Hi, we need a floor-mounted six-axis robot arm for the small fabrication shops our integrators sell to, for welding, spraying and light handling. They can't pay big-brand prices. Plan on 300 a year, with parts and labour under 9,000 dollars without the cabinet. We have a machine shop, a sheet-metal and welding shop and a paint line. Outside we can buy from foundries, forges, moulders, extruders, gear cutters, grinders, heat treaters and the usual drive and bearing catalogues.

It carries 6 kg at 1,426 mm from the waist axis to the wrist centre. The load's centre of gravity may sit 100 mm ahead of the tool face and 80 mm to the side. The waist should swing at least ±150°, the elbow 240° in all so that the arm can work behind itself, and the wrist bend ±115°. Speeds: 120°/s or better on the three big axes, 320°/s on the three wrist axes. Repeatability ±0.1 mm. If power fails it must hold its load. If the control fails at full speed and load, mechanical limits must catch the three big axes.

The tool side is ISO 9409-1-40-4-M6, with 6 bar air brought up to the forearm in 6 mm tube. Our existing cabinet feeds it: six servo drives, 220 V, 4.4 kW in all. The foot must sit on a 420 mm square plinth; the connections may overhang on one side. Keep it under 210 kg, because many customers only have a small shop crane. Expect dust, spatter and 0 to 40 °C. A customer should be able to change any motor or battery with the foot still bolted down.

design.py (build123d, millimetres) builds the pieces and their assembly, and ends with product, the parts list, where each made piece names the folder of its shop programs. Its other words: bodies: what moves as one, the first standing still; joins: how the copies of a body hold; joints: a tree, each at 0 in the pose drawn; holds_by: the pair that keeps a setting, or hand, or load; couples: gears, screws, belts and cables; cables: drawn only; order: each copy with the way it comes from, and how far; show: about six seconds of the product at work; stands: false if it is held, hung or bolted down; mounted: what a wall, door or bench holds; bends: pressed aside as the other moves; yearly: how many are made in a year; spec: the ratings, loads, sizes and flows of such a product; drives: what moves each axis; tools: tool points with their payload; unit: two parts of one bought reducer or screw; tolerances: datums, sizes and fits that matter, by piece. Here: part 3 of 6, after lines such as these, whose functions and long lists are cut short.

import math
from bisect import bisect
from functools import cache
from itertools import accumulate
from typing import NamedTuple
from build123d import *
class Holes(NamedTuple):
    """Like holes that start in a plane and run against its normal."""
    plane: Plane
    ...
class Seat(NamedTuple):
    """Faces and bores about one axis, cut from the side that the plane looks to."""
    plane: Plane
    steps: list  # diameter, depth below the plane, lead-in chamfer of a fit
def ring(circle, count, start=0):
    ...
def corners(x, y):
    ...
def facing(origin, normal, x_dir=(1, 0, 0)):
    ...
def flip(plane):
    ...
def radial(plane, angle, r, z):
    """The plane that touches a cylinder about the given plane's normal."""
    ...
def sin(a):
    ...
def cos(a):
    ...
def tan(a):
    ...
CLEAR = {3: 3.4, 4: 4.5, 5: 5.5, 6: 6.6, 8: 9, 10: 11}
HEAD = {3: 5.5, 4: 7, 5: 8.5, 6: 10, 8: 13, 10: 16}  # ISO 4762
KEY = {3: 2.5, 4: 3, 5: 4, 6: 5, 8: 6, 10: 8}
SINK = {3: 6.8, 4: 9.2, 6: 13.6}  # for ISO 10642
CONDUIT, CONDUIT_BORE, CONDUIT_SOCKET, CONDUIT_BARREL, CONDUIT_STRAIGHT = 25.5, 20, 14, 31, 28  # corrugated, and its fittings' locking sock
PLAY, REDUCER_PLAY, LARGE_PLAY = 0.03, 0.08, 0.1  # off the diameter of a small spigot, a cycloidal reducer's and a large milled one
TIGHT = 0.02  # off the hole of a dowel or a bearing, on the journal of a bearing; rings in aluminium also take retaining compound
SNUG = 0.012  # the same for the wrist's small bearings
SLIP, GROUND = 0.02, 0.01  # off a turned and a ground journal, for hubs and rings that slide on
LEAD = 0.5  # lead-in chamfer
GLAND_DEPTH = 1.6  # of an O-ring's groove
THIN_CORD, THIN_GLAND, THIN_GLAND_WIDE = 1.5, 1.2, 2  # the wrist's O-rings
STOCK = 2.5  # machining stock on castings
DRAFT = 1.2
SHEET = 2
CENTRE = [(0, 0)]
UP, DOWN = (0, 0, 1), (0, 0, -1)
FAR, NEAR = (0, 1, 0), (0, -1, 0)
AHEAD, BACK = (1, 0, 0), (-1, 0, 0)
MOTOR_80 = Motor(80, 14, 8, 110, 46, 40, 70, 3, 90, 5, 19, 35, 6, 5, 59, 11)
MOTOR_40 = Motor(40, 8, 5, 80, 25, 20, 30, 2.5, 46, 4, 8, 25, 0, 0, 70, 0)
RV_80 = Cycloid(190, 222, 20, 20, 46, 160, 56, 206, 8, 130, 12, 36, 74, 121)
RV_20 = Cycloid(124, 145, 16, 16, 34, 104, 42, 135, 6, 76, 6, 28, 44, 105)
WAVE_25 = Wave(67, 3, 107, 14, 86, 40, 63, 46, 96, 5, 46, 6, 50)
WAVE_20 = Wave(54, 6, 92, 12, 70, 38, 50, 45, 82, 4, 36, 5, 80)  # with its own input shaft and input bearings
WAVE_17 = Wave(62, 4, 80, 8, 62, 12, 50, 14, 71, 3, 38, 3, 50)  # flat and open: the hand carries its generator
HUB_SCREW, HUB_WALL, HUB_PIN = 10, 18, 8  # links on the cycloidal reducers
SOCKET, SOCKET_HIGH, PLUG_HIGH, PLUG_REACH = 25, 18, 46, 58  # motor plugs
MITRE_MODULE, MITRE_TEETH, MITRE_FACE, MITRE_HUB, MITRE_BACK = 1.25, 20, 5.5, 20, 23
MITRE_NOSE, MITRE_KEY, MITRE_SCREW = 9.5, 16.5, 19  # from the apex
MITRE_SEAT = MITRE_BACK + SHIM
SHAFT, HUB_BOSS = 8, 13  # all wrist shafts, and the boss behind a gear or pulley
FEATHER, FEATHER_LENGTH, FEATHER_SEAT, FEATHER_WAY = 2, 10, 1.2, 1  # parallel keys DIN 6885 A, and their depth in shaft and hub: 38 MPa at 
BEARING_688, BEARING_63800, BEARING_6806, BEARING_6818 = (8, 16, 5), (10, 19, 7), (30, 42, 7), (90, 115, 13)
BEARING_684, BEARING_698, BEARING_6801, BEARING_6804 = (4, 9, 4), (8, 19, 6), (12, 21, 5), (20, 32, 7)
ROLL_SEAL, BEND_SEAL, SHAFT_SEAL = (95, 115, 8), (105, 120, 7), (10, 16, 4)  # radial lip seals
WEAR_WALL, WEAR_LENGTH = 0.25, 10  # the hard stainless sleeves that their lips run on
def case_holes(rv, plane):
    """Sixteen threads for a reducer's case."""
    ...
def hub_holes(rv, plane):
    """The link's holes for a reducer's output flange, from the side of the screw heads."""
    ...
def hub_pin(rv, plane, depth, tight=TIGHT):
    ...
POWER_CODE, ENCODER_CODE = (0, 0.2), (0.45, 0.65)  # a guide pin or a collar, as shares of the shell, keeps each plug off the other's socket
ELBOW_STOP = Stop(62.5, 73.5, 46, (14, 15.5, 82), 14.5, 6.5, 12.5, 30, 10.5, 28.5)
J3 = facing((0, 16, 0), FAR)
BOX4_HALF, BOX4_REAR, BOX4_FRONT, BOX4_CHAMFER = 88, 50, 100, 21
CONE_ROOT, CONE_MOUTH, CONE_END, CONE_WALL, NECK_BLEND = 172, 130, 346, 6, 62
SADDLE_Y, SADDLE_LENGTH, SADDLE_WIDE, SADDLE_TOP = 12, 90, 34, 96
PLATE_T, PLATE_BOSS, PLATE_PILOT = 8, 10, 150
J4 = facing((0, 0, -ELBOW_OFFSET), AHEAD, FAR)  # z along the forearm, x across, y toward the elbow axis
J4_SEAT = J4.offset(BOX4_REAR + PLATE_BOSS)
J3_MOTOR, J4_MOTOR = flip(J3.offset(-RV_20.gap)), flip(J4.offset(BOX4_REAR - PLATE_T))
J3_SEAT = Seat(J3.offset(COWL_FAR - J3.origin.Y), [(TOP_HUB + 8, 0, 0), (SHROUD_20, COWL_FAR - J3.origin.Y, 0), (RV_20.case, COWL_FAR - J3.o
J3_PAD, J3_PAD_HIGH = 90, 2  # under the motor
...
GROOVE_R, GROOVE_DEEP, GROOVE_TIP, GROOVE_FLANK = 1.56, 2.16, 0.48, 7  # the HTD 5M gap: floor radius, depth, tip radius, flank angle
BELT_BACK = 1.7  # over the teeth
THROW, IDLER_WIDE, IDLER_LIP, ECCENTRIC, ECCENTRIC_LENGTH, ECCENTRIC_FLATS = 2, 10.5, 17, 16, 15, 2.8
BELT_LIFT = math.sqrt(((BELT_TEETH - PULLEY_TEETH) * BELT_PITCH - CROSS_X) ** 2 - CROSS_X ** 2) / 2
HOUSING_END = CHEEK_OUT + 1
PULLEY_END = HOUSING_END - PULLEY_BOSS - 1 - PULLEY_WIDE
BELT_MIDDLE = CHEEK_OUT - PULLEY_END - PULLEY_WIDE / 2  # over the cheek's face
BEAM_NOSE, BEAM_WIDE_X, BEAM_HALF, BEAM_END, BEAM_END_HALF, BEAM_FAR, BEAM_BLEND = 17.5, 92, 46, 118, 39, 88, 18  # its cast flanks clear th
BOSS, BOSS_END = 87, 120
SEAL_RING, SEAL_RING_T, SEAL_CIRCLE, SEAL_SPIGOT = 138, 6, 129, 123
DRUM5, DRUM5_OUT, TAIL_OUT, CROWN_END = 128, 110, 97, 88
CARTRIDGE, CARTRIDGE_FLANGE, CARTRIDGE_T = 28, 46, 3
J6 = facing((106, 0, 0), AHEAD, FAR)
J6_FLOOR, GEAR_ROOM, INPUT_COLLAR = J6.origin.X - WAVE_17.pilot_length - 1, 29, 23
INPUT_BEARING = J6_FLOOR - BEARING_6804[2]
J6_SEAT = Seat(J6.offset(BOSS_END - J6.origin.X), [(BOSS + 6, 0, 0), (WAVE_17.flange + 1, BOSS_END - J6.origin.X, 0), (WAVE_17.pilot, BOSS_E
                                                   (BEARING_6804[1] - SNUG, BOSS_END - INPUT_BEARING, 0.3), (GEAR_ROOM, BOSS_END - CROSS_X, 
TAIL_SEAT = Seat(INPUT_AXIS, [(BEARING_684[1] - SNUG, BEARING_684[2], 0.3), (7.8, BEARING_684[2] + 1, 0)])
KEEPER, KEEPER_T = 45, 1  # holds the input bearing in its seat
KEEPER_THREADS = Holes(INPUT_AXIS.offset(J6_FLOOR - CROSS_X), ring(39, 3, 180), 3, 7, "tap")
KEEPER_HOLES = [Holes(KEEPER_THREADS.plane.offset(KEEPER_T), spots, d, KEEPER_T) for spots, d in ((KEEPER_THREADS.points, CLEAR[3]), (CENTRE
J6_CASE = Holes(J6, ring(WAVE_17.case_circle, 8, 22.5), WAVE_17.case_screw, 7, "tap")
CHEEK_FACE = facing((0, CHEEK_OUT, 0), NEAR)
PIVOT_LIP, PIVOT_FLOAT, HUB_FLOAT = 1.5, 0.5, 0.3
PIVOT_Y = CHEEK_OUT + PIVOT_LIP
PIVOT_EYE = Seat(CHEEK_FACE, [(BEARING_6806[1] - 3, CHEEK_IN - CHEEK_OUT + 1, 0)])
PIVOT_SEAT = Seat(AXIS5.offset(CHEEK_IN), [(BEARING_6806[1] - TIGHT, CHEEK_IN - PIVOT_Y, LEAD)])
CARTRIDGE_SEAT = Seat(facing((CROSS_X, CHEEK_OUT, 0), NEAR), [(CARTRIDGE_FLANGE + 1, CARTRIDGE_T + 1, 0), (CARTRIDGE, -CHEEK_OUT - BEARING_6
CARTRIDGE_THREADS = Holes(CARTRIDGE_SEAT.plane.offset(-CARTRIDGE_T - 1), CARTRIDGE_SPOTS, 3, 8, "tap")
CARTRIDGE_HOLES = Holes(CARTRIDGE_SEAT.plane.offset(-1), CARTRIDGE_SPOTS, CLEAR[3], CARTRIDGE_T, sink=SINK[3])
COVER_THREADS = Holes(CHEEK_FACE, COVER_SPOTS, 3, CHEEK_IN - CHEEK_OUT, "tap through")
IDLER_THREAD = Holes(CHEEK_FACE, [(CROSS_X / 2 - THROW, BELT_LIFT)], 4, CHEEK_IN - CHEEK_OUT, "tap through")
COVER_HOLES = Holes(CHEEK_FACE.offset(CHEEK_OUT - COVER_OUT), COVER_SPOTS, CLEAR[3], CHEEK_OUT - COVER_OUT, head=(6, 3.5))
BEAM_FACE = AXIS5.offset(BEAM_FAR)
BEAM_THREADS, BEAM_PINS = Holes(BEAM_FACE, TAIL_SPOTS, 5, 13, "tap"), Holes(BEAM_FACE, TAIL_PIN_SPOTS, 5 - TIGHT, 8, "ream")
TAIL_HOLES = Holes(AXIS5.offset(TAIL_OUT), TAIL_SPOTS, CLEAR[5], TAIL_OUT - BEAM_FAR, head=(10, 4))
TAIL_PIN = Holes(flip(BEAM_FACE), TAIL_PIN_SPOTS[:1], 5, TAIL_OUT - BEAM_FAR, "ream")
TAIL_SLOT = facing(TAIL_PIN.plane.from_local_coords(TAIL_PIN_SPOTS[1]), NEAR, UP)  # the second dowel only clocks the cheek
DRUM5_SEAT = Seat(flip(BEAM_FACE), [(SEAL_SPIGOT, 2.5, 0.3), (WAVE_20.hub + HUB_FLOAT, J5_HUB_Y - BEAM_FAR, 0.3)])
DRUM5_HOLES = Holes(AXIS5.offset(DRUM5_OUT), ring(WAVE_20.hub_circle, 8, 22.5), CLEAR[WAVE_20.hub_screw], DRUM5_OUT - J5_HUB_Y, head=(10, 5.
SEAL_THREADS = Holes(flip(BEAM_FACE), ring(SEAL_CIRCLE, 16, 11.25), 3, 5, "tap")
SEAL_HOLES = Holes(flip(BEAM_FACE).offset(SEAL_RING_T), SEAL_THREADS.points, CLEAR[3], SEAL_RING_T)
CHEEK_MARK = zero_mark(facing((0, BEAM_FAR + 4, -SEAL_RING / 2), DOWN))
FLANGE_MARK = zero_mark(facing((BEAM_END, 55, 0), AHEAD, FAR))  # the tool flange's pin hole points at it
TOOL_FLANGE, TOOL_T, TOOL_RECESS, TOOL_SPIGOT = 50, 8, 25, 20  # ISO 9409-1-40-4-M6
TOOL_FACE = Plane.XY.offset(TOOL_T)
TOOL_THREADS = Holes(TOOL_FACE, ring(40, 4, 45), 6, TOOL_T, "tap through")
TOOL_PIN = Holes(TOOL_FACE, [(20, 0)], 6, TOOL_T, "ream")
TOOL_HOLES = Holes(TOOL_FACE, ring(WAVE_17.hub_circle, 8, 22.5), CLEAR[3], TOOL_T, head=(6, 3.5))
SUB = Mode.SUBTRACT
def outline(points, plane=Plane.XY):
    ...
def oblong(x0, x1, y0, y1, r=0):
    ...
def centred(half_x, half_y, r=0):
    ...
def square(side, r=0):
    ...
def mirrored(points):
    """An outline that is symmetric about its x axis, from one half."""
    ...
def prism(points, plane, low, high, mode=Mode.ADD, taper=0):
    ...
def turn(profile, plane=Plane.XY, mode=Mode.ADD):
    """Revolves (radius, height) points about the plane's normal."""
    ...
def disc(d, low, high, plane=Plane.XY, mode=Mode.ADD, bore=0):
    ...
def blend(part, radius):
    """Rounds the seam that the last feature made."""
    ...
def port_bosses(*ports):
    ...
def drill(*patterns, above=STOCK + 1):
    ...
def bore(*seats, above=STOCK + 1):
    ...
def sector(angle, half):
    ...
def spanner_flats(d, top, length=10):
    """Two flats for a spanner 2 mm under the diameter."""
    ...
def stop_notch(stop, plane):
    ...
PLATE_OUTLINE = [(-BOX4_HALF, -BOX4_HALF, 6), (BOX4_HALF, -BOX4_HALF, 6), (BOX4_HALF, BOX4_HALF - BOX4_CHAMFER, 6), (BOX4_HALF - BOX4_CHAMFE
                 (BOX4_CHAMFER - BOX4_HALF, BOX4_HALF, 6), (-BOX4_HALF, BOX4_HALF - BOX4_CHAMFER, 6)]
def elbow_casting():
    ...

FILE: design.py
def make_elbow_housing():
    with BuildPart() as part:
        add(elbow_casting())
        prism(oblong(-100, 100, -100, BOX4_HALF + 2), J4, BOX4_REAR - 10, BOX4_REAR, SUB)
        prism(square(J3_PAD + 1, 10), J3_MOTOR, 0, STOCK + 1, SUB)
        prism(centred(*HATCH_OUTLINE), HATCH, 0, STOCK + 1, SUB)
        bore(J3_SEAT, above=40)
        bore(J3_MOTOR_SEAT, REAR_SEAT, MOUTH_SEAT)
        stop_notch(ELBOW_STOP, J3.offset(RV_20.flange_t))
        drill(J3_CASE, J3_MOTOR_HOLES, J3_DRIFT_HOLES, J3_GREASE, PLATE_THREADS, SADDLE_THREADS, HATCH_THREADS, COWL_CLIP_THREAD, *ELBOW_HOUSING_MARKS)
    return part.part

HATCH_COVER = centred(HATCH_OUTLINE[0] - 1, HATCH_OUTLINE[1] - 1, HATCH_OUTLINE[2] - 1)


def make_hatch_cover():
    with BuildPart() as part:
        prism(HATCH_COVER, HATCH, 0, SHEET)
        drill(HATCH_HOLES)
    return part.part


def make_roll_motor_plate():
    with BuildPart() as part:
        prism(PLATE_OUTLINE, J4, BOX4_REAR - PLATE_T, BOX4_REAR)
        turn([(0, 0), (PLATE_PILOT / 2 - LARGE_PLAY / 2, 0), (PLATE_PILOT / 2 - LARGE_PLAY / 2, PLATE_BOSS, -LEAD), (0, PLATE_BOSS)], J4.offset(BOX4_REAR))
        bore(J4_MOTOR_SEAT, J4_UNIT_SEAT)
        disc(J4_GLAND[1], -GLAND_DEPTH, 0, J4_SEAT, SUB, J4_GLAND[0])
        drill(PLATE_HOLES, J4_MOTOR_HOLES, J4_CASE, PLATE_SOCKETS, AIR_OUTLET_THREAD)
    return part.part


def make_conduit_bracket():
    with BuildPart() as part:
        prism(oblong(-BRACKET_WIDE / 2, BRACKET_WIDE / 2, BRACKET_Y, BRACKET_Y + BRACKET_T), Plane.XY, SADDLE_TOP, SADDLE_TOP + BRACKET_HIGH)
        prism(oblong(-BRACKET_WIDE / 2, BRACKET_WIDE / 2, BRACKET_Y - BRACKET_FOOT, BRACKET_Y), Plane.XY, SADDLE_TOP, SADDLE_TOP + BRACKET_FOOT_T)
        drill(BRACKET_HOLES, BRACKET_EYE)
    return part.part


# ---------------------------------------------------------------- forearm
TUBE_JOURNAL, TUBE_NECK = BEARING_6818[0] - PLAY, TUBE_END - RING_T - WEAR_LENGTH  # the mouth bearing floats on its journal
TUBE_OUTSIDE = [(TUBE / 2, -TUBE_PILOT, -LEAD), (TUBE / 2, TUBE_BEARING - 4), (TUBE_JOURNAL / 2, TUBE_BEARING - 2), (TUBE_JOURNAL / 2, TUBE_NECK - 0.5),
                (ROLL_SEAL[0] / 2, TUBE_NECK - 0.5, -LEAD), (ROLL_SEAL[0] / 2, TUBE_END - RING_T), (CONE_MOUTH / 2, TUBE_END - RING_T, -LEAD), (CONE_MOUTH / 2, TUBE_END, -LEAD)]
TUBE_CORE = [(0, -20), (TUBE_EYE / 2 - STOCK, -20), (TUBE_EYE / 2 - STOCK, TUBE_WALL + 2), (TUBE_BORE / 2, TUBE_WALL + 2, 3), (TUBE_BORE / 2, TUBE_END + 20), (0, TUBE_END + 20)]


def window_pad():
    return prism(centred(TUBE_FLAT_HALF + 2, 22), TUBE_WINDOW, TUBE_PAD - TUBE_FLAT, 0, Mode.PRIVATE) & disc(TUBE_BORE + 2, 0, TUBE_END, mode=Mode.PRIVATE)


def make_torque_tube():
    with BuildPart() as part:
        turn([(0, -TUBE_PILOT), *TUBE_OUTSIDE, (0, TUBE_END)])
        turn(TUBE_CORE, mode=SUB)
        add(window_pad())
        bore(Seat(Plane.XY.offset(TUBE_END), [(RING_PILOT, RING_PILOT_LENGTH + 0.5, LEAD), (PACK_BORE, PACK_DEPTH, 1)]), Seat(flip(Plane.XY).offset(TUBE_PILOT), [(WAVE_25.hub, TUBE_PILOT, LEAD)]))
        turn([(0, -TUBE_PILOT), (TUBE_EYE / 2, -TUBE_PILOT), (TUBE_EYE / 2, TUBE_WALL), (TUBE_SEAT / 2, TUBE_WALL), (TUBE_SEAT / 2, TUBE_WALL + 4), (0, TUBE_WALL + 4)], mode=SUB)
        prism(centred(TUBE_FLAT_HALF, 22), TUBE_WINDOW, 0, 5, SUB)
        prism(centred(*WINDOW_OPENING), TUBE_WINDOW, TUBE_PAD - TUBE_FLAT - 1, 0, SUB)
        drill(RING_THREADS, RING_PIN, TUBE_HOLES, WINDOW_THREADS, TUBE_MARK, above=1.5)
    return part.part


@cache
def wrist_skin():
    back, root = ROOT.origin.X - 2, ROOT_X + WRIST_FLANGE_T + 2
    with BuildPart() as part:
        turn([(0, back), (CONE_MOUTH / 2 + 1.5, back), (CONE_MOUTH / 2 + 1.5, root - 1), (WRIST_ROOT / 2, root, 4), (WRIST_TIP / 2, 0), (0, 0)], facing((0, 0, 0), AHEAD, UP))
        turn([(0, CROSS_NEAR - 2), (CROSS_TUBE / 2, CROSS_NEAR - 2), (CROSS_TUBE / 2, FLARE_START, 8), (BARREL / 2, FLARE_END, 14), (BARREL / 2 - 1.5, TRACK_START + 1.5), (BARREL_TRACK / 2 + 1.5, TRACK_START + 2),
              (BARREL_TRACK / 2 + 1.5, BARREL_END + 2), (0, BARREL_END + 2)], AXIS5)
        blend(part, 8)
        port_bosses(WRIST_GREASE, COUPLING_PORT)
        for way in (UP, DOWN):
            prism(oblong(0, 12, -BARREL_SLOT / 2, BARREL_SLOT / 2, 2), facing((BARREL_SLOT_FLOOR, BARREL_SLOT_Y, 0), way), 0, BARREL / 4, SUB, taper=-DRAFT)
    return part.part


@cache
def wrist_room():
    """The cored inside."""
    back = ROOT.origin.X - 3
    with BuildPart() as part:
        turn([(0, back), (MOUNT / 2 - 2, back), (MOUNT / 2 - 2, back + 20), (WRIST_ROOT / 2 - WRIST_WALL - 2.5, back + 28, 5), (WRIST_TIP / 2 - WRIST_WALL + 1.5, -15), (0, -15)], AXIS4)
        for side in (1, -1):
            prism(oblong(-50, 50, side * 27, side * 50), AXIS4, back - 1, back + 22, SUB)
        turn([(0, CROSS_NEAR - 3), (HOUSING_PILOT / 2 - 2, CROSS_NEAR - 3), (HOUSING_PILOT / 2 - 2, CROSS_NEAR + 9), (CROSS_TUBE / 2 - 5, CROSS_NEAR + 12, 3), (CROSS_TUBE / 2 - 5, 35, 4), (WAVE_20.pilot / 2 - 2, 38),
              (WAVE_20.pilot / 2 - 2, J5.origin.Y + 2), (BARREL_ROOM / 2, J5.origin.Y + 2, 3), (BARREL_ROOM / 2, TRACK_START - 8, 3), (BARREL_BORE / 2 - 1.5, TRACK_START - 1),
              (BARREL_BORE / 2 - 1.5, BARREL_END + 3), (0, BARREL_END + 3)], AXIS5)
        prism(square(CROSS_TUBE), AXIS4, BULKHEAD_REAR, BULKHEAD_FRONT, SUB)
    return part.part


@cache
def wrist_casting():
    with BuildPart() as part:
        add(wrist_skin())
        add(wrist_room(), mode=SUB)
    return part.part


def make_wrist_body():
    with BuildPart() as part:
        add(wrist_casting())
        front = ROOT_X + WRIST_FLANGE_T
        turn([(0, ROOT.origin.X - 5), (80, ROOT.origin.X - 5), (80, front + 3), (WRIST_ROOT / 2 + 5, front + 3), (WRIST_ROOT / 2 + 5, front), (CONE_MOUTH / 2, front), (CONE_MOUTH / 2, ROOT_X),
              (RING_PILOT / 2 - LARGE_PLAY / 2, ROOT_X), (RING_PILOT / 2 - LARGE_PLAY / 2, ROOT.origin.X, -LEAD), (0, ROOT.origin.X)], AXIS4, SUB)
        turn([(BARREL_TRACK / 2, TRACK_START), (BARREL, TRACK_START), (BARREL, BARREL_END + 3), (BARREL_TRACK / 2 - 1, BARREL_END + 3), (BARREL_TRACK / 2 - 1, BARREL_END), (BARREL_TRACK / 2, BARREL_END - 1)], AXIS5, SUB)
        bore(MOUNT_SEAT, BARREL_SEAT, CROSS_SEAT, BULKHEAD_SEAT, *PINION_SEATS)
        for seat in PINION_SEATS:
            disc(SEAT_RELIEF, -BEARING_688[2], SEAT_RELIEF_WIDE - BEARING_688[2], seat.plane, SUB)
        disc(HOUSING_PILOT, CROSS_NEAR + 1, J5.origin.Y - 1, AXIS5, SUB)  # both pilots are one bore
        drill(RING_HOLES, RING_PIN_HOLE, MOUNT_THREADS, RETAINER_THREADS, J5_CASE, HOUSING_THREADS, WRIST_GREASE, COUPLING_PORT, BARREL_MARK, above=1)
    return part.part


def make_bearing_retainer():
    with BuildPart() as part:
        disc(RETAINER, 0, RETAINER_T, BULKHEAD_SEAT.plane)
        bore(*RETAINER_SEATS)
        drill(RETAINER_HOLES)
    return part.part


PINION_BEARING, SPACER = -BULKHEAD_FACE - BEARING_688[2], 10.5


def make_pinion_spacer():
    with BuildPart() as part:  # takes the pinion's thrust from its shim to the bearing
        disc(SPACER, MITRE_SEAT, PINION_BEARING, bore=SHAFT)
    return part.part


def dowel_slot(pin):
    return centred(pin.d / 2 + PIN_SLOT_PLAY, pin.d / 2, pin.d / 2)


def make_motor_mount():
    with BuildPart() as part:
        turn([(0, 0), (MOUNT / 2 - LARGE_PLAY / 2, 0), (MOUNT / 2 - LARGE_PLAY / 2, -MOUNT_T), (0, -MOUNT_T)], MOUNT_BACK)
        bore(J5_MOTOR_SEAT)
        prism(dowel_slot(MOUNT_PIN), PIN_SLOT, -MOUNT_T, 0, SUB)
        drill(MOUNT_HOLES, CARRIER_HOLES, MOUNT_PIN, J5_MOTOR_HOLES, SHAFT_PASS)
    return part.part


CARRIER_OPEN, CARRIER_UNDER = facing((MOUNT_BACK.origin.X, CARRIER_EDGE, 0), FAR, BACK), facing((MOUNT_BACK.origin.X, CARRIER_WEB, 0), NEAR, BACK)  # x toward the motor
CARRIER_CHANNEL = oblong(-12, CARRIER_LENGTH - MOUNT_T, -CARRIER_SLOT / 2, CARRIER_SLOT / 2, 4.5)
CARRIER_DEPTH = CARRIER_EDGE + SHAFT_Y + COUPLING / 2 + 1.5
CARRIER_PORTS = Holes(CARRIER_UNDER, [(CARRIER_LENGTH - COUPLING_AT + s * COUPLING_PITCH / 2, COUPLING_SCREW_OUT) for s in (1, -1)], 7, CARRIER_EDGE - CARRIER_WEB - CARRIER_DEPTH)  # to the coupling's screws


def make_motor_carrier():
    with BuildPart() as part:
        prism(mirrored([(CARRIER_WEB, CARRIER_HALF, -CARRIER_CHAMFER), (CARRIER_TOP, CARRIER_HALF)]), MOUNT_BACK, 0, CARRIER_LENGTH)
        prism(oblong(0, CARRIER_LENGTH - MOUNT_T, -CARRIER_HALF, CARRIER_HALF), CARRIER_OPEN, 0, CARRIER_TOP - CARRIER_EDGE, SUB)
        prism(CARRIER_CHANNEL, CARRIER_OPEN, -CARRIER_DEPTH, 0, SUB)
        bore(J6_MOTOR_SEAT)
        drill(CARRIER_THREADS, CARRIER_PINS, J6_MOTOR_HOLES, CARRIER_PASS, CARRIER_PORTS)
    return part.part


class Shaft(NamedTuple):
    """A wrist shaft, along z from the apex of its mitre gear: its front shoulder, the end of the seal's hard track, its rear shoulder and its end."""
    front: float
    track: float
    rear: float
    end: float
    keys: tuple

    @property
    def pulley(self):
        return len(self.keys) > 1


def drive_shaft(motor):
    front, end = -BULKHEAD_FACE, -motor.origin.X - MOTOR_40.shaft_length - SHAFT_GAP
    return Shaft(front, front + 2 * RETAINER_T, end - COUPLING_HUB - 4, end, (MITRE_KEY,))


COLLAR_FLOAT = 0.5  # between a pulley shaft's collar and its gear's bearing: the pulley locates the shaft one way, the gear and its shim the other


def pulley_shaft(apex):
    seat = -HOUSING_END - apex
    return Shaft(MITRE_SEAT + BEARING_688[2] + COLLAR_FLOAT, seat - BEARING_698[2], seat - BEARING_698[2], -PULLEY_END - apex - 0.2, (MITRE_KEY, seat + PULLEY_KEY))


SHAFT_BAR = 12
SHAFTS = {"bend drive": drive_shaft(J5_MOTOR), "flange drive": drive_shaft(J6_MOTOR), "centre": pulley_shaft(SHAFT_Y), "cross": pulley_shaft(0)}
FEATHER_OUTLINE = centred(FEATHER_LENGTH / 2, FEATHER / 2, FEATHER / 2)


def key_floor(z):
    return radial(Plane.XY, 0, SHAFT / 2 - FEATHER_SEAT, z)


def key_seat(z):
    prism(FEATHER_OUTLINE, key_floor(z), 0, FEATHER, SUB)


def hub_keyway(low, high):
    prism(oblong(0, SHAFT / 2 + FEATHER_WAY, -FEATHER / 2, FEATHER / 2), Plane.XY, low, high, SUB)


def shaft_thread(shaft):
    return Holes(Plane.XY.offset(shaft.end), CENTRE, 3, 7, "tap")


def make_shaft(shaft):
    r, track = (SHAFT - GROUND) / 2, SHAFT_SEAL[0] / 2
    bar = [] if shaft.pulley else [(SHAFT_BAR / 2, shaft.track), (SHAFT_BAR / 2, shaft.rear)]
    with BuildPart() as part:
        turn([(0, MITRE_NOSE), (r, MITRE_NOSE, -LEAD), (r, shaft.front), (track, shaft.front, -0.3), (track, shaft.track), *bar, (r, shaft.rear), (r, shaft.end, -LEAD), (0, shaft.end)])
        for z in shaft.keys:
            key_seat(z)
        if shaft.pulley:
            drill(shaft_thread(shaft))
    return part.part


def make_bend_drive_shaft():
    return make_shaft(SHAFTS["bend drive"])


def make_flange_drive_shaft():
    return make_shaft(SHAFTS["flange drive"])


def make_centre_shaft():
    return make_shaft(SHAFTS["centre"])


def make_cross_shaft():
    return make_shaft(SHAFTS["cross"])


# The flange reducer's input shaft, along z from the apex of its mitre gear: tail journal, gear seat, collar, main journal
INPUT_SEAT, INPUT_END = INPUT_BEARING - CROSS_X, J6_FLOOR + 2 - CROSS_X
INPUT_TAIL = [((BEARING_684[0] - SLIP) / 2, -BEARING_684[2], -0.3), ((BEARING_684[0] - SLIP) / 2, 0.5), ((SHAFT - SLIP) / 2, 0.5, -LEAD), ((SHAFT - SLIP) / 2, MITRE_SEAT), (INPUT_COLLAR / 2, MITRE_SEAT)]
INPUT_HEAD = [(INPUT_COLLAR / 2, INPUT_SEAT), ((BEARING_6804[0] + SNUG) / 2, INPUT_SEAT), ((BEARING_6804[0] + SNUG) / 2, INPUT_END, -0.3)]
INPUT_THREADS = Holes(Plane.XY.offset(INPUT_END), ring(13, 4, 45), 3, 5.5, "tap")


def make_flange_input_shaft():
    with BuildPart() as part:
        turn([(0, -BEARING_684[2]), *INPUT_TAIL, *INPUT_HEAD, (0, INPUT_END)])
        key_seat(MITRE_KEY)
        drill(INPUT_THREADS)
    return part.part


def make_bearing_keeper():
    with BuildPart() as part:
        disc(KEEPER, 0, KEEPER_T, KEEPER_THREADS.plane)
        drill(*KEEPER_HOLES)
    return part.part


# The two bearing housings run along z from the wrist's middle plane toward the belt
BELT_SIDE, CARTRIDGE_AXIS = facing((0, 0, 0), NEAR), facing((CROSS_X, 0, 0), NEAR)
CENTRE_START, CARTRIDGE_START = SHAFT_Y + MITRE_SEAT, MITRE_SEAT
CENTRE_NOSE, CENTRE_RECESS, PIVOT_SHOULDER = CENTRE_START - 2, MITRE_HUB + 4, -PIVOT_Y - BEARING_6806[2] - PIVOT_FLOAT
CENTRE_OUTSIDE = [(HOUSING_PILOT / 2 - PLAY / 2, CENTRE_NOSE, -0.3), (HOUSING_PILOT / 2 - PLAY / 2, -CROSS_NEAR), (HOUSING_FLANGE / 2, -CROSS_NEAR), (HOUSING_FLANGE / 2, HOUSING_T - CROSS_NEAR, -LEAD),
                  (17, HOUSING_T - CROSS_NEAR), (17, PIVOT_SHOULDER), ((BEARING_6806[0] - SLIP) / 2, PIVOT_SHOULDER), ((BEARING_6806[0] - SLIP) / 2, -HOUSING_END, -LEAD)]
CENTRE_MOUTH = [(CENTRE_RECESS / 2, CENTRE_START), (CENTRE_RECESS / 2, CENTRE_NOSE)]
CARTRIDGE_OUTSIDE = [(CARTRIDGE / 2 - PLAY / 2, CARTRIDGE_START, -LEAD), (CARTRIDGE / 2 - PLAY / 2, -HOUSING_END - CARTRIDGE_T), (CARTRIDGE_FLANGE / 2, -HOUSING_END - CARTRIDGE_T), (CARTRIDGE_FLANGE / 2, -HOUSING_END, -0.3)]
CARTRIDGE_RING = -HOUSING_END - CARTRIDGE_T - 5
CARTRIDGE_GLAND = (CARTRIDGE_RING - THIN_GLAND_WIDE / 2, CARTRIDGE_RING + THIN_GLAND_WIDE / 2)
HOUSING_BORE, SEAL_FLOOR = 14, -HOUSING_END - BEARING_698[2] - 1.5 - SHAFT_SEAL[2]


def housing_inside(start):
    """From the belt side: the pulley's bearing, the lip seal, a shoulder, the gear's bearing."""
    outer, seal, inner = (BEARING_698[1] - SNUG) / 2, (SHAFT_SEAL[1] - TIGHT) / 2, (BEARING_688[1] - SNUG) / 2
    end, low, high = -HOUSING_END, start + BEARING_688[2], -HOUSING_END - BEARING_698[2]
    return [(outer, end, -0.3), (outer, high), (seal, high, -0.3), (seal, SEAL_FLOOR), (HOUSING_BORE / 2, SEAL_FLOOR), (HOUSING_BORE / 2, low), (inner, low), (inner, start, -0.3)]


def make_centre_housing():
    with BuildPart() as part:
        turn(CENTRE_OUTSIDE + housing_inside(CENTRE_START) + CENTRE_MOUTH, BELT_SIDE)
        drill(HOUSING_HOLES, above=1)
    return part.part


def make_cross_cartridge():
    with BuildPart() as part:
        turn(CARTRIDGE_OUTSIDE + housing_inside(CARTRIDGE_START), CARTRIDGE_AXIS)
        disc(CARTRIDGE + 1, *CARTRIDGE_GLAND, CARTRIDGE_AXIS, SUB, CARTRIDGE - 2 * THIN_GLAND)
        drill(CARTRIDGE_HOLES, above=1)
    return part.part


PULLEY_LENGTH = PULLEY_BOSS + 1 + PULLEY_WIDE
PULLEY_OUTSIDE = [(HUB_BOSS / 2, 0), (HUB_BOSS / 2, PULLEY_BOSS), (PULLEY_FLANGE / 2, PULLEY_BOSS), (PULLEY_FLANGE / 2, PULLEY_BOSS + 1)]


def tooth_gap():
    """The rounded corners of the gap on the x axis: tip, floor, floor, tip."""
    floor, half, land = PULLEY / 2 - GROOVE_DEEP, GROOVE_R * tan(45 - GROOVE_FLANK / 2), 180 / PULLEY_TEETH
    rise = (PULLEY / 2 - floor * cos(land) - half * sin(land)) / (cos(land) + tan(GROOVE_FLANK) * sin(land))
    return mirrored([(floor + rise, -half - rise * tan(GROOVE_FLANK), GROOVE_TIP), (floor, -half, GROOVE_R)])


def toothed_outline():
    return [(x * cos(a) - y * sin(a), x * sin(a) + y * cos(a), r) for a in range(0, 360, 360 // PULLEY_TEETH) for x, y, r in tooth_gap()]


def make_belt_pulley():
    with BuildPart() as part:  # 20 teeth, HTD 5M
        turn([(0, 0), *PULLEY_OUTSIDE, (0, PULLEY_BOSS + 1)])
        prism(toothed_outline(), Plane.XY, PULLEY_BOSS + 1, PULLEY_LENGTH)
        bore(Seat(flip(Plane.XY), [(SHAFT, PULLEY_LENGTH, 0.3)]))
        hub_keyway(0, PULLEY_LENGTH)
    return part.part


IDLER_UP, IDLER_LOW, IDLER_HIGH = BELT_MIDDLE - BEARING_63800[2] / 2, BELT_MIDDLE - IDLER_WIDE / 2, BELT_MIDDLE + IDLER_WIDE / 2
IDLER_SEAT = Seat(Plane.XY.offset(IDLER_HIGH), [(BEARING_63800[1] - SNUG, IDLER_HIGH - IDLER_UP, 0.3), (IDLER_LIP, IDLER_WIDE, 0)])


def make_idler_pulley():
    with BuildPart() as part:  # 20 teeth, HTD 5M
        prism(toothed_outline(), Plane.XY, IDLER_LOW, IDLER_HIGH)
        bore(IDLER_SEAT)
    return part.part


def make_pulley_flange():
    with BuildPart() as part:
        disc(PULLEY_FLANGE, 0, 1, bore=CLEAR[3])
    return part.part


IDLER_TOP, IDLER_JOURNAL = IDLER_UP + BEARING_63800[2], BEARING_63800[0] + 0.008
ECCENTRIC_OUTSIDE = [(IDLER_JOURNAL / 2, IDLER_TOP), (5.8, IDLER_TOP), (5.8, IDLER_TOP + 0.5), (ECCENTRIC / 2, IDLER_TOP + 0.5)]
ECCENTRIC_HOLE = Holes(Plane.XY.offset(ECCENTRIC_LENGTH), [(0, -THROW)], 4.2, ECCENTRIC_LENGTH, sink=SINK[4])


def make_idler_eccentric():
    with BuildPart() as part:  # turned by its flats, clamped by its screw
        turn([(0, 0), (IDLER_JOURNAL / 2, 0, -0.3), *ECCENTRIC_OUTSIDE, (ECCENTRIC / 2, ECCENTRIC_LENGTH), (0, ECCENTRIC_LENGTH)])
        spanner_flats(ECCENTRIC, ECCENTRIC_LENGTH, ECCENTRIC_FLATS)
        drill(ECCENTRIC_HOLE)
    return part.part


# ---------------------------------------------------------------- hand
def cheek_outline(inset=0):
    r = CHEEK / 2 - inset
    return oblong(-r, CHEEK_CENTRES + r, -r, r, r)


BEAM_SIDE = math.degrees(math.atan2(BEAM_HALF, BEAM_WIDE_X - CROSS_X) - math.asin(BEAM_NOSE / math.hypot(BEAM_HALF, BEAM_WIDE_X - CROSS_X)))
BEAM_OUTLINE = mirrored([(CROSS_X - BEAM_NOSE / sin(BEAM_SIDE), 0, BEAM_NOSE), (BEAM_WIDE_X, BEAM_HALF, 3), (BEAM_END - 1, BEAM_END_HALF, 2), (BEAM_END, 0)])
THROAT = [(0, FLARE_START - 6), (CROSS_TUBE / 2 + 2, FLARE_START - 6), (BARREL / 2 + 4, FLARE_END - 4, 8), (BARREL / 2 + 4, 100), (0, 100)]
BEAM_UNDER = facing((CROSS_X - BEAM_NOSE * sin(BEAM_SIDE), 0, -BEAM_NOSE * cos(BEAM_SIDE)), (-sin(BEAM_SIDE), 0, -cos(BEAM_SIDE)), (cos(BEAM_SIDE), 0, -sin(BEAM_SIDE)))
HAND_GREASE = Holes(BEAM_UNDER, [(12, -5), (10, 18.5)], 8, 15, "tap through", fine=1)  # inlet and outlet, both plugged flush

@cache
def hand_casting():
    with BuildPart() as part:
        prism(BEAM_OUTLINE, AXIS5, CHEEK_IN - 1, BEAM_FAR + 2)
        with BuildPart(mode=Mode.PRIVATE) as flare:  # the beam's flanks blend into the far cheek
            low, out = BEAM_FAR - BEAM_BLEND - 4, BEAM_BLEND + 1
            prism([(-2, low), (0, low), (0, BEAM_FAR - 3, BEAM_BLEND), (out, BEAM_FAR - 2), (out, BEAM_FAR + 2), (-2, BEAM_FAR + 2)], facing(BEAM_UNDER.origin, BEAM_UNDER.x_dir, BEAM_UNDER.z_dir), 0, BEAM_HALF - 2)
            mirror(about=Plane.XY)
            prism(mirrored(tail_outline(SEAL_RING / 2, BEAM_END, BEAM_END_HALF)), AXIS5, low, BEAM_FAR + 2, Mode.INTERSECT)
        add(flare.part)
        turn(THROAT, AXIS5, SUB)
        prism(cheek_outline(), AXIS5, CHEEK_OUT - 2, CHEEK_IN)
        turn([(0, -14), (BOSS / 2 - 1, -14), (BOSS / 2, -8), (BOSS / 2, BOSS_END - J6.origin.X + 2), (0, BOSS_END - J6.origin.X + 2)], J6)
        turn([(0, -26), (GEAR_ROOM / 2 - 2.5, -26), (GEAR_ROOM / 2 - 2, -3), (WAVE_17.pilot / 2 - 2, -3), (WAVE_17.pilot / 2 - 2, 2), (WAVE_17.flange / 2 - 1.5, 2), (WAVE_17.flange / 2 - 1.5, 20), (0, 20)], J6, SUB)
        disc(BEARING_6806[1] - 5, CHEEK_OUT - 3, CHEEK_IN + 1, AXIS5, SUB)
        prism(oblong(78, 111, -14, 14, 6), AXIS5, 48, BEAM_FAR + 3, SUB)  # lightens the beam
    return part.part


def make_hand_housing():
    with BuildPart() as part:
        add(hand_casting())
        prism(cheek_outline(-10), CHEEK_FACE, 0, 5, SUB)
        prism(oblong(40, 130, -60, 60), BEAM_FACE, 0, 5, SUB)
        bore(J6_SEAT, TAIL_SEAT, PIVOT_EYE, PIVOT_SEAT, CARTRIDGE_SEAT)
        drill(J6_CASE, CARTRIDGE_THREADS, COVER_THREADS, IDLER_THREAD, BEAM_THREADS, BEAM_PINS, KEEPER_THREADS, HAND_GREASE, FLANGE_MARK)
    return part.part


def tail_outline(r, x, half):
    """A circle about the bend axis that runs out along the hand to the given corner."""
    a = math.degrees(math.asin(r / math.hypot(x, half)) - math.atan2(half, x))
    return [(-r, r * tan((90 + a) / 2), r), (x, half)]


@cache
def cheek_casting():
    with BuildPart() as part:
        drum = tail_outline(SEAL_RING / 2, BEAM_END, BEAM_END_HALF)
        prism(mirrored([drum[0], (*drum[1], 3)]), AXIS5, BEAM_FAR - 2, TAIL_OUT, taper=2)
        crown = tail_outline(DRUM5 / 2 + 2, CROWN_END, BEAM_HALF - 2)
        with BuildPart(mode=Mode.PRIVATE) as dome:
            prism(mirrored(crown), AXIS5, TAIL_OUT - 1, DRUM5_OUT, taper=8)
            fillet(dome.faces().sort_by(Axis.Y)[-1].edges().sort_by(Axis.X)[:-1], 5)
            prism([(64, DRUM5_OUT), (CROWN_END, TAIL_OUT - 1), (100, TAIL_OUT - 1), (100, 120), (64, 120)], Plane.XY, -80, 80, SUB)
        add(dome.part)
    return part.part


def make_hand_cheek():
    with BuildPart() as part:
        add(cheek_casting())
        prism(oblong(-80, 130, -80, 80), BEAM_FACE, -5, 0, SUB)
        bore(DRUM5_SEAT)
        prism(dowel_slot(TAIL_PIN), TAIL_SLOT, -TAIL_PIN.depth - 1, 0, SUB)
        drill(DRUM5_HOLES, TAIL_HOLES, TAIL_PIN, SEAL_THREADS, CHEEK_MARK)
    return part.part


SEAL_LOW, SEAL_HIGH = BEAM_FAR - SEAL_RING_T, BEAM_FAR + 2
SEAL_OUTSIDE = [(SEAL_RING / 2, SEAL_LOW, -LEAD), (SEAL_RING / 2, BEAM_FAR), (SEAL_SPIGOT / 2 - PLAY, BEAM_FAR), (SEAL_SPIGOT / 2 - PLAY, SEAL_HIGH)]
SEAL_INSIDE = [(BEND_SEAL[1] / 2 - 3, SEAL_HIGH), (BEND_SEAL[1] / 2 - 3, SEAL_LOW + BEND_SEAL[2]), ((BEND_SEAL[1] - TIGHT) / 2, SEAL_LOW + BEND_SEAL[2]), ((BEND_SEAL[1] - TIGHT) / 2, SEAL_LOW, -LEAD)]


def make_seal_ring():
    with BuildPart() as part:
        turn(SEAL_OUTSIDE + SEAL_INSIDE, AXIS5)
        drill(SEAL_HOLES, above=1)
    return part.part


COVER_POCKET = cheek_outline(9.5)


def make_belt_cover():
    with BuildPart() as part:
        prism(cheek_outline(), CHEEK_FACE, 0, CHEEK_OUT - COVER_OUT)
        chamfer(part.faces().sort_by(Axis.Y)[0].edges(), 1)
        prism(COVER_POCKET, CHEEK_FACE, 0, CHEEK_OUT - COVER_OUT - COVER_WALL, SUB)
        drill(COVER_HOLES)
    return part.part


TOOL_OUTSIDE = [(TOOL_SPIGOT / 2 - PLAY / 2, -2, -0.3), (TOOL_SPIGOT / 2 - PLAY / 2, 0), (TOOL_FLANGE / 2 - 0.01, 0), (TOOL_FLANGE / 2 - 0.01, TOOL_T, -LEAD)]
TOOL_SEAT = Seat(TOOL_FACE, [(TOOL_RECESS, 4, LEAD)])


def make_tool_flange():
    with BuildPart() as part:  # ISO 9409-1-40-4-M6
        turn([(0, -2), *TOOL_OUTSIDE, (0, TOOL_T)])
        bore(TOOL_SEAT)
        drill(TOOL_THREADS, TOOL_PIN, TOOL_HOLES)
    return part.part


# ---------------------------------------------------------------- bought parts, modelled to their sizes
def hexagon(across_flats):
    return ring(across_flats / cos(30), 6)


@cache
def cap_screw(m, length):
    with BuildPart() as part:
        turn([(0, -length), (m / 2, -length, -0.1 * m), (m / 2, 0), (HEAD[m] / 2, 0), (HEAD[m] / 2, m, -0.1 * m), (0, m)])
        prism(hexagon(KEY[m]), Plane.XY, 0.45 * m, m, SUB)
    return part.part


@cache
def button_screw(m, length):
    with BuildPart() as part:
        turn([(0, -length), (m / 2, -length, -0.1 * m), (m / 2, 0), (0.95 * m, 0), (0.95 * m, 0.1 * m), (0.8 * m, 0.55 * m, 0.55 * m), (0, 0.55 * m)])
        prism(hexagon(KEY[m] - 0.5), Plane.XY, 0.2 * m, m, SUB)
    return part.part


@cache
def flush_screw(m, length):
    with BuildPart() as part:
        turn([(0, -length), (m / 2, -length, -0.1 * m), (m / 2, m / 2 - SINK[m] / 2), (1.12 * m, 1.12 * m - SINK[m] / 2), (0, 1.12 * m - SINK[m] / 2)])
        prism(hexagon(2 * m / 3), Plane.XY, -0.5 * m, 0, SUB)
    return part.part


@cache
def set_screw(m, length):
    with BuildPart() as part:
        turn([(0, -length), (m / 2, -length, -0.12 * m), (m / 2, 0), (0, 0)])
        prism(hexagon(m / 2), Plane.XY, -0.4 * m, 0, SUB)
    return part.part


@cache
def dowel(d, length):
    with BuildPart() as part:
        turn([(0, 0), (d / 2, 0, -0.1 * d), (d / 2, length, -0.1 * d), (0, length)])
    return part.part


@cache
def sleeve(inner, outer, length):
    with BuildPart() as part:
        disc(outer, 0, length, bore=inner)
    return part.part


@cache
def o_ring(inner, cord):
    with BuildPart() as part:
        Torus((inner + cord) / 2, cord / 2)
    return part.part


@cache
def bearing_ring(sizes, outer):
    d, outside, wide = sizes
    gap = 0.05 * outer
    land, row = (round(d + share * (outside - d), 1) / 2 + gap for share in (0.32, 0.64))
    far, low, high = outside / 2 if outer else d / 2, 0.3 * wide - gap, 0.7 * wide + gap
    with BuildPart() as part:
        turn([(far, 0), (land, 0), (land, low), (row, low), (row, high), (land, high), (land, wide), (far, wide)])
    return part.part


def make_lip_seal(d, outside, wide):
    with BuildPart() as part:
        turn([(outside / 2, 0, -LEAD), (outside / 2, wide), (d / 2 + 1, wide), (d / 2 - 0.2, 3), (d / 2 + 2, 1), (d / 2 + 3, wide - 2), (outside / 2 - 2.5, wide - 2), (outside / 2 - 2.5, 0)])
    return part.part


def make_shaft_seal():
    """Its open side, which looks to the grease, is at z = 0."""
    r, outside, wide = SHAFT_SEAL[0] / 2, SHAFT_SEAL[1] / 2, SHAFT_SEAL[2]
    with BuildPart() as part:
        turn([(outside, 0, -0.3), (outside, wide), (r + 0.4, wide), (r - 0.15, 1.3), (r + 0.7, 0.6), (r + 1.1, wide - 1), (outside - 1, wide - 1), (outside - 1, 0)])
    return part.part


def make_parallel_key():
    with BuildPart() as part:
        prism(FEATHER_OUTLINE, Plane.XY, 0, FEATHER)
    return part.part


def make_shaft_coupling():
    """Two slit hubs, each with its clamp screw and two jaws, and the spider between them."""
    r, end, neck, spider = COUPLING / 2, COUPLING_LENGTH / 2, SHAFT_GAP / 2, SHAFT_GAP / 2 - JAW_GAP
    with BuildPart() as part:
        turn(mirrored([(0, spider), (SHAFT / 2, spider), (SHAFT / 2, end, -0.3), (r, end, -LEAD)]))
        for side in (1, -1):
            for angle in (45 * side, 45 * side + 180):
                prism(sector(angle, 90 - JAW_ANGLE / 2), Plane.XY, *sorted((side * spider, side * neck)), SUB)
            prism(oblong(0, r, -0.4, 0.4), Plane.XY, *sorted((side * (neck + 2), side * end)), SUB)
            head = facing((COUPLING_SCREW_OUT, 3, side * COUPLING_PITCH / 2), FAR)
            disc(4, 0, r, head, SUB)
            prism(hexagon(1.5), head, -1.5, 0, SUB)
    return part.part


def motor_outline(motor, ribs=0):
    """The frame with its corner reliefs, and cooling grooves along each side."""
    half, flat = motor.frame / 2, motor.frame / 2 - motor.notch
    side = [(half, -flat)]
    for k in range(ribs):
        y = (k - (ribs - 1) / 2) * 2 * (flat - 3) / ribs
        side += [(half, y - 1), (half - 1.5, y - 1), (half - 1.5, y + 1), (half, y + 1)]
    side += [(half, flat), (flat, flat)]
    return [(x * cos(a) - y * sin(a), x * sin(a) + y * cos(a)) for a in (0, 90, 180, 270) for x, y in side]


def sockets(motor):
    """Faces of the power and the encoder socket."""
    return (facing((motor.frame / 2 + SOCKET_HIGH, 0, -motor.power_at), AHEAD, UP), facing((motor.cap / 2 + SOCKET_HIGH, 0, -motor.length - motor.cap_length / 2), AHEAD, UP))


PLUG_THREAD, PLUG_THREAD_LENGTH = 18, 10
OUTLET = 8  # where a small motor's power and encoder leads leave it


def coding(code, shell, low, plane=Plane.XY, mode=Mode.ADD):
    """A socket's guide pin or collar, or the plug's room for it: it is longer than their thread."""
    play = 0.4 * (mode == SUB)
    disc(code[1] * shell + play, low, low + PLUG_THREAD_LENGTH + 1 + play, plane, mode, max(code[0] * shell - play, 0))


def sunk_heads(plane, spots, d):
    """A bought unit's own screws, flush in their counterbores."""
    with BuildSketch(plane) as gaps, Locations(*spots):
        Circle(d / 2 + 0.4)
        Circle(d / 2, mode=SUB)
        RegularPolygon(d / 4, 6)
    return gaps.sketch


def socket(plane, code):
    prism(square(SOCKET, 2), plane, -SOCKET_HIGH - 2, 0)
    extrude(sunk_heads(plane, corners(SOCKET / 2 - 2.8, SOCKET / 2 - 2.8), 3.2), -1, mode=SUB)
    disc(PLUG_THREAD, 0, PLUG_THREAD_LENGTH, plane)
    coding(code, PLUG_THREAD, PLUG_THREAD_LENGTH, plane)


def rotor_profile(motor, gap=0):
    r, core = motor.shaft / 2 + gap, 0.28 * motor.frame + 8 * gap
    return [(0, 8 - motor.length - gap), (r, 8 - motor.length - gap), (r, -0.62 * motor.length - gap), (core, -0.62 * motor.length - gap), (core, -motor.flange - 6 + gap), (r, -motor.flange - 6 + gap),
            (r, motor.shaft_length), (0, motor.shaft_length)]


def make_motor_stator(motor):
    with BuildPart() as part:
        prism(square(motor.frame, 0.1 * motor.frame), Plane.XY, -motor.flange, 0)
        turn([(0, 0), (motor.pilot / 2 - PLAY / 2, 0), (motor.pilot / 2 - PLAY / 2, motor.pilot_length, -0.3), (0, motor.pilot_length)])
        prism(motor_outline(motor, motor.ribs), Plane.XY, 4 - motor.length, -motor.flange)
        if motor.ribs:
            socket(sockets(motor)[0], POWER_CODE)
        else:
            prism(square(12, 1), sockets(motor)[0].offset(-SOCKET_HIGH), -1, OUTLET)
        turn(rotor_profile(motor, 0.05), mode=SUB)
        drill(Holes(Plane.XY, ring(motor.circle, 4, 45), CLEAR[motor.screw], motor.flange - 1.5), above=0.5)
    return part.part


def make_motor_encoder(motor):
    with BuildPart() as part:
        prism(square(motor.cap, 4), Plane.XY, -motor.length - motor.cap_length, -motor.length)
        fillet(part.faces().sort_by(Axis.Z)[0].edges(), 3.5)
        prism(motor_outline(motor), Plane.XY, -motor.length, 4 - motor.length)
        if motor.ribs:
            socket(sockets(motor)[1], ENCODER_CODE)
            extrude(sunk_heads(Plane.XY.offset(-motor.length), corners(motor.frame / 2 - motor.notch - 6, motor.frame / 2 - 7), 5), 1.5, mode=SUB)
    return part.part


def shaft_end(motor):
    return Holes(Plane.XY.offset(motor.shaft_length), CENTRE, motor.end_screw, 16, "tap")


def keyway(motor, low, high, play, mode):
    prism(oblong(0, motor.shaft / 2 + 2.4 + 4 * play, -motor.key / 2 - play / 4, motor.key / 2 + play / 4), Plane.XY, low, high, mode)


def make_motor_rotor(motor):
    with BuildPart() as part:
        turn(rotor_profile(motor))
        if motor.key:
            keyway(motor, motor.shaft_length - 24, motor.shaft_length - 2, 0, Mode.ADD)
            drill(shaft_end(motor))
    return part.part


def make_motor_plug(code):
    """An angled plug: z out of the socket, the cable toward x."""
    bend, tail = 15, facing((0, 0, PLUG_HIGH), AHEAD, FAR)
    with BuildPart() as part:
        turn([(PLUG_THREAD / 2, 0), (11.5, 0), (11.5, 7), (10.5, 8), (11.5, 9), (11.5, 16, -1), (9.5, 16), (9.5, 20), (11, 20), (11, 25), (9.5, 25), (9.5, PLUG_HIGH - bend), (0, PLUG_HIGH - bend),
              (0, PLUG_THREAD_LENGTH), (PLUG_THREAD / 2, PLUG_THREAD_LENGTH)])
        with BuildSketch(Plane.XY.offset(PLUG_HIGH - bend)):
            Circle(9.5)
        revolve(axis=Axis((bend, 0, PLUG_HIGH - bend), FAR), revolution_arc=90)
        turn([(0, bend), (9.5, bend), (9.5, 19), (10.5, 19), (10.5, 28), (8, 33), (5, 33), (5, PLUG_REACH), (0, PLUG_REACH)], tail)
        prism(oblong(-13, 13, -4, 4, 2), tail, 27, 33)  # cable clamp
        coding(code, PLUG_THREAD, PLUG_THREAD_LENGTH, mode=SUB)
    return part.part


def hub_threads(rv):
    return Holes(Plane.XY.offset(rv.length), hub_holes(rv, Plane.XY).points, HUB_SCREW, 21, "tap")


CASE_RING_AT = -6


def hub_ring(rv):
    """The bore of the O-ring on the output flange: inside the screws and the dowel."""
    return rv.gear + 6


def make_cycloid_case(rv):
    r, inner = rv.case / 2 - REDUCER_PLAY / 2, rv.hub / 2 + 0.03
    with BuildPart() as part:
        turn([(inner, -rv.rear), (r, -rv.rear, -1), (r, 0), (rv.flange / 2, 0), (rv.flange / 2, rv.flange_t, -LEAD), (r, rv.flange_t), (r, rv.front, -1), (inner, rv.front)])
        disc(rv.hub + 8.1, 4 - rv.rear - 0.03, rv.front - 4 + 0.03, mode=SUB)
        disc(rv.case + 1, CASE_RING_AT - 1.35, CASE_RING_AT + 1.35, mode=SUB, bore=rv.case - 2 * GLAND_DEPTH)
        drill(Holes(Plane.XY.offset(rv.flange_t), case_holes(rv, Plane.XY).points, CLEAR[rv.case_screw], rv.flange_t))
    return part.part


def make_cycloid_output(rv):
    r, hole = rv.hub / 2 - REDUCER_PLAY / 2, rv.gear / 2 + 1
    with BuildPart() as part:
        turn([(hole, -rv.rear - 5), (r - 5, -rv.rear - 5), (r, -rv.rear), (r, 4 - rv.rear), (r + 4, 4 - rv.rear), (r + 4, rv.front - 4), (r, rv.front - 4), (r, rv.length, -LEAD), (hole, rv.length)])
        disc(hub_ring(rv) + 5.4, rv.length - GLAND_DEPTH, rv.length, mode=SUB, bore=hub_ring(rv))
        drill(hub_threads(rv), hub_pin(rv, Plane.XY.offset(rv.length), 12, -0.1))
    return part.part


END_SCREW = {RV_80: 50, RV_20: 35, WAVE_25: 16}


def end_screw_seat(unit, motor):
    return motor.shaft_length + END_SCREW[unit] - 11


def make_input_gear(rv, motor):
    seat, end = end_screw_seat(rv, motor), rv.gap + rv.length - 12
    with BuildPart() as part:
        turn([(motor.shaft / 2, motor.pilot_length + 3, -LEAD), (rv.gear / 2, motor.pilot_length + 3), (rv.gear / 2, end, -2), (HEAD[motor.end_screw] / 2 + 0.5, end), (HEAD[motor.end_screw] / 2 + 0.5, seat),
              (CLEAR[motor.end_screw] / 2, seat), (CLEAR[motor.end_screw] / 2, motor.shaft_length), (motor.shaft / 2, motor.shaft_length)])
        keyway(motor, 0, motor.shaft_length, 0.04, SUB)
    return part.part


def wave_threads(unit):
    return Holes(Plane.XY.offset(unit.length), ring(unit.hub_circle, 8, 22.5), unit.hub_screw, 2 * unit.hub_screw + 1, "tap through")


def cup(unit):
    """Radius, mouth and floor of the flexspline."""
    return unit.hub / 2 - 2, 3 - unit.pilot_length, unit.length - 2 * unit.hub_screw - 4


def make_wave_case(unit, closed):
    """closed: its rear wall holds the input shaft's bearing."""
    r, rear, (inner, mouth, _) = unit.hub / 2 + 0.03, -unit.pilot_length, cup(unit)
    seat, lip = BEARING_6801[1] / 2, rear + BEARING_6801[2]
    hub = [(seat + 2, mouth - 0.5), (seat + 2, lip + 1), (seat - 1.2, lip + 1), (seat - 1.2, lip), (seat, lip), (seat, rear)] if closed else [(inner, mouth - 0.5), (inner, rear)]
    with BuildPart() as part:
        turn([(unit.pilot / 2 - PLAY / 2, rear, -0.3), (unit.pilot / 2 - PLAY / 2, 0), (unit.flange / 2, 0), (unit.flange / 2, unit.flange_t), (unit.body / 2, unit.flange_t),
              (unit.body / 2, unit.front), (r, unit.front), (r, mouth - 0.5), *hub])
        disc(unit.hub + 6.1, unit.front - 7.03, unit.front - 1.97, mode=SUB)
        drill(Holes(Plane.XY.offset(unit.flange_t), ring(unit.case_circle, 8, 22.5), CLEAR[unit.case_screw], unit.flange_t), above=0.5)
    return part.part


def make_wave_output(unit, closed):
    r, (inner, mouth, floor) = unit.hub / 2 - PLAY / 2, cup(unit)
    with BuildPart() as part:
        turn([(inner, mouth), (r, mouth), (r, unit.front - 7), (r + 3, unit.front - 7), (r + 3, unit.front - 2), (r, unit.front - 2), (r, unit.length, -0.3), (0, unit.length), (0, floor), (inner, floor)])
        disc(TOOL_SPIGOT, unit.length - 2.5, unit.length, mode=SUB)
        if closed:  # the input shaft's far end runs in its floor
            bore(Seat(flip(Plane.XY.offset(floor)), [(BEARING_688[1], BEARING_688[2], 0), (BEARING_LIP, BEARING_688[2] + 1, 0)]))
        drill(wave_threads(unit))
    return part.part


def make_bend_generator():
    """With its input shaft, which has a journal at each end of it."""
    (inner, _, floor), rear, near, far = cup(WAVE_20), -WAVE_20.pilot_length, BEARING_6801[0] / 2, BEARING_688[0] / 2
    with BuildPart() as part:
        turn([(0, MITRE_NOSE - BEND_APEX), (SHAFT / 2, MITRE_NOSE - BEND_APEX, -LEAD), (SHAFT / 2, MITRE_SEAT - BEND_APEX), (near, MITRE_SEAT - BEND_APEX), (near, rear + BEARING_6801[2]), (near + 1.2, rear + BEARING_6801[2]),
              (near + 1.2, 1), (inner - 0.3, 1), (inner - 0.3, 11), (far + 1.2, 11), (far + 1.2, floor), (far, floor), (far, floor + BEARING_688[2]), (0, floor + BEARING_688[2])])
        key_seat(MITRE_KEY - BEND_APEX)
    return part.part


GENERATOR_FRONT = J6.origin.X + cup(WAVE_17)[2] - 0.5 - CROSS_X
GENERATOR_HOLES = Holes(Plane.XY.offset(GENERATOR_FRONT), INPUT_THREADS.points, CLEAR[3], GENERATOR_FRONT - INPUT_END, head=(6, 3))


def make_flange_generator():
    """Drawn from the mitre gears' apex; its hub clamps the input bearing's inner ring."""
    inner, back, pilot = cup(WAVE_17)[0] - 0.3, J6.origin.X + cup(WAVE_17)[1] - CROSS_X, BEARING_6804[0] / 2 + PLAY
    with BuildPart() as part:
        turn([(0, INPUT_END + 0.1), (pilot, INPUT_END + 0.1), (pilot, J6_FLOOR - CROSS_X), (INPUT_COLLAR / 2, J6_FLOOR - CROSS_X), (INPUT_COLLAR / 2, back), (inner, back), (inner, GENERATOR_FRONT), (0, GENERATOR_FRONT)])
        drill(GENERATOR_HOLES)
    return part.part


def make_roll_generator():
    """Drawn from the motor's flange face."""
    motor, low = MOTOR_80, PLATE_T + PLATE_BOSS
    seat = end_screw_seat(WAVE_25, motor)
    with BuildPart() as part:
        turn([(motor.shaft / 2, 10, -LEAD), (16, 10), (16, low), (cup(WAVE_25)[0] - 0.3, low), (cup(WAVE_25)[0] - 0.3, low + 14, -1), (16, low + 14), (16, seat), (CLEAR[motor.end_screw] / 2, seat),
              (CLEAR[motor.end_screw] / 2, motor.shaft_length), (motor.shaft / 2, motor.shaft_length)])
        keyway(motor, 0, motor.shaft_length, 0.04, SUB)
    return part.part


MITRE_THREAD = Holes(radial(Plane.XY, 0, MITRE_HUB / 2, MITRE_SCREW), CENTRE, 4, (MITRE_HUB - SHAFT) / 2, "tap through")


def make_mitre_gear():
    """Straight teeth on a 45 degree cone; apex at the origin, a tooth gap toward x."""
    m, cone = MITRE_MODULE, MITRE_MODULE * MITRE_TEETH / 2 / sin(45)
    at = lambda high, share: ((cone + high) * sin(45) * share, (cone - high) * sin(45) * share)
    involute = lambda a: math.tan(a) - a
    flank = []
    for high in (-1.25 * m, -0.75 * m, -0.35 * m, 0, 0.5 * m, 1.3 * m):
        half = (math.pi * m / 4 + 0.04) / cone + involute(math.acos(min(cone * cos(20) / (cone + high), 1))) - involute(math.radians(20))
        flank.append(((cone + high) * math.cos(half) - cone, (cone + high) * math.sin(half)))
    toe = 1 - MITRE_FACE / cone
    with BuildPart() as gap:
        loft([outline([(x * share, y * share) for x, y in mirrored(flank)], facing((at(0, share)[0], 0, at(0, share)[1]), (1, 0, 1), (1, 0, -1))) for share in (toe - 0.1, 1.05)], ruled=True)
    with BuildPart() as part:
        turn([(SHAFT / 2, MITRE_NOSE), (at(m, toe)[0] + at(m, toe)[1] - MITRE_NOSE, MITRE_NOSE), at(m, toe), at(m, 1), at(-1.7 * m, 1), (MITRE_HUB / 2, at(-1.7 * m, 1)[1] + 1),
              (MITRE_HUB / 2, MITRE_BACK - 0.5), (HUB_BOSS / 2, MITRE_BACK - 0.5), (HUB_BOSS / 2, MITRE_BACK), (SHAFT / 2, MITRE_BACK)])
        with PolarLocations(0, MITRE_TEETH):
            add(gap.part, mode=SUB)
        hub_keyway(0, MITRE_BACK)
        drill(MITRE_THREAD, above=1)
    return part.part


BELT_SLANT = math.degrees(math.atan2(BELT_LIFT, CROSS_X / 2))


def belt_height(r, x):
    """Of a line round the three wheels at the radius r, where the idler lifts it."""
    return (r + min(x, CROSS_X - x) * sin(BELT_SLANT)) / cos(BELT_SLANT)


def belt_line(r):
    return [(-r, -r, r), (CROSS_X + r, -r, r), (CROSS_X + r, belt_height(r, -r), r), (CROSS_X / 2, belt_height(r, CROSS_X / 2), r), (-r, belt_height(r, -r), r)]


def make_belt():
    r, tooth, count, step = PULLEY / 2, 2.9, (BELT_TEETH - PULLEY_TEETH) // 2, 360 // PULLEY_TEETH
    middle = r - GROOVE_DEEP + 0.15 + tooth / 2
    slant = [(k + BELT_SLANT / step) * BELT_PITCH * cos(BELT_SLANT) - middle * sin(BELT_SLANT) for k in range(count // 2)]
    runs = [(k * CROSS_X / count, -middle) for k in range(1, count)] + [(x, belt_height(middle, x)) for u in slant for x in (u, CROSS_X - u)]
    wraps = [(x + s * middle * sin(a), middle * cos(a)) for x, s in ((0, -1), (CROSS_X, 1)) for a in range(step, 181, step)] + [(CROSS_X / 2, BELT_LIFT + middle)]
    with BuildPart() as part:
        prism(belt_line(r + BELT_BACK), Plane.XY, 0, BELT_WIDE)
        prism(belt_line(r), Plane.XY, 0, BELT_WIDE, SUB)
        with BuildSketch(), Locations(*runs, *wraps):
            Circle(tooth / 2)
        extrude(amount=BELT_WIDE)
    return part.part


def make_panel_socket(flange, barrel, pitch, code=None):
    with BuildPart() as part:
        prism(square(flange, 2), Plane.XY, 0, 3)
        disc(barrel, -18, 12)
        if code:
            coding(code, barrel, 12)
        drill(Holes(Plane.XY.offset(3), corners(pitch / 2, pitch / 2), CLEAR[3], 3), above=0.5)
    return part.part


def make_panel_plug(barrel, length, cable, code=None):
    r, nut, neck = barrel / 2, 0.24 * length, 0.62 * length
    with BuildPart() as part:
        turn([(r, 3), (1.24 * r, 3), (1.24 * r, nut, -1), (1.14 * r, nut), (1.14 * r, nut + 4), (0.85 * cable, neck), (0.7 * cable, neck), (0.7 * cable, neck + 2), (0, neck + 2), (0, 12), (r, 12)])
        prism(hexagon(1.5 * cable), Plane.XY, neck + 1, 0.72 * length)
        disc(cable, neck, length)
        with BuildSketch(Plane.XY.offset(nut + 3)), PolarLocations(1.24 * r, 8):  # grip flutes
            Circle(0.24 * r)
        extrude(amount=neck - nut - 4, mode=SUB)
        if code:
            coding(code, barrel, 12, mode=SUB)
    return part.part


def make_fitting(thread, thread_length, flats, barrel, length, hole):
    """A threaded stud under a hexagon, with a plain barrel over it."""
    with BuildPart() as part:
        turn([(0, -thread_length), (thread / 2, -thread_length, -0.4), (thread / 2, 0), (barrel / 2, 0), (barrel / 2, length, -0.6), (0, length)])
        prism(hexagon(flats), Plane.XY, 0, length / 4)
        if hole:
            disc(hole, -thread_length, length, mode=SUB)
    return part.part


def make_straight_fitting():
    with BuildPart() as part:
        add(make_fitting(25, 10, 30, CONDUIT_BARREL, CONDUIT_STRAIGHT, CONDUIT_BORE))
        disc(CONDUIT, CONDUIT_STRAIGHT - CONDUIT_SOCKET, CONDUIT_STRAIGHT, mode=SUB)
    return part.part
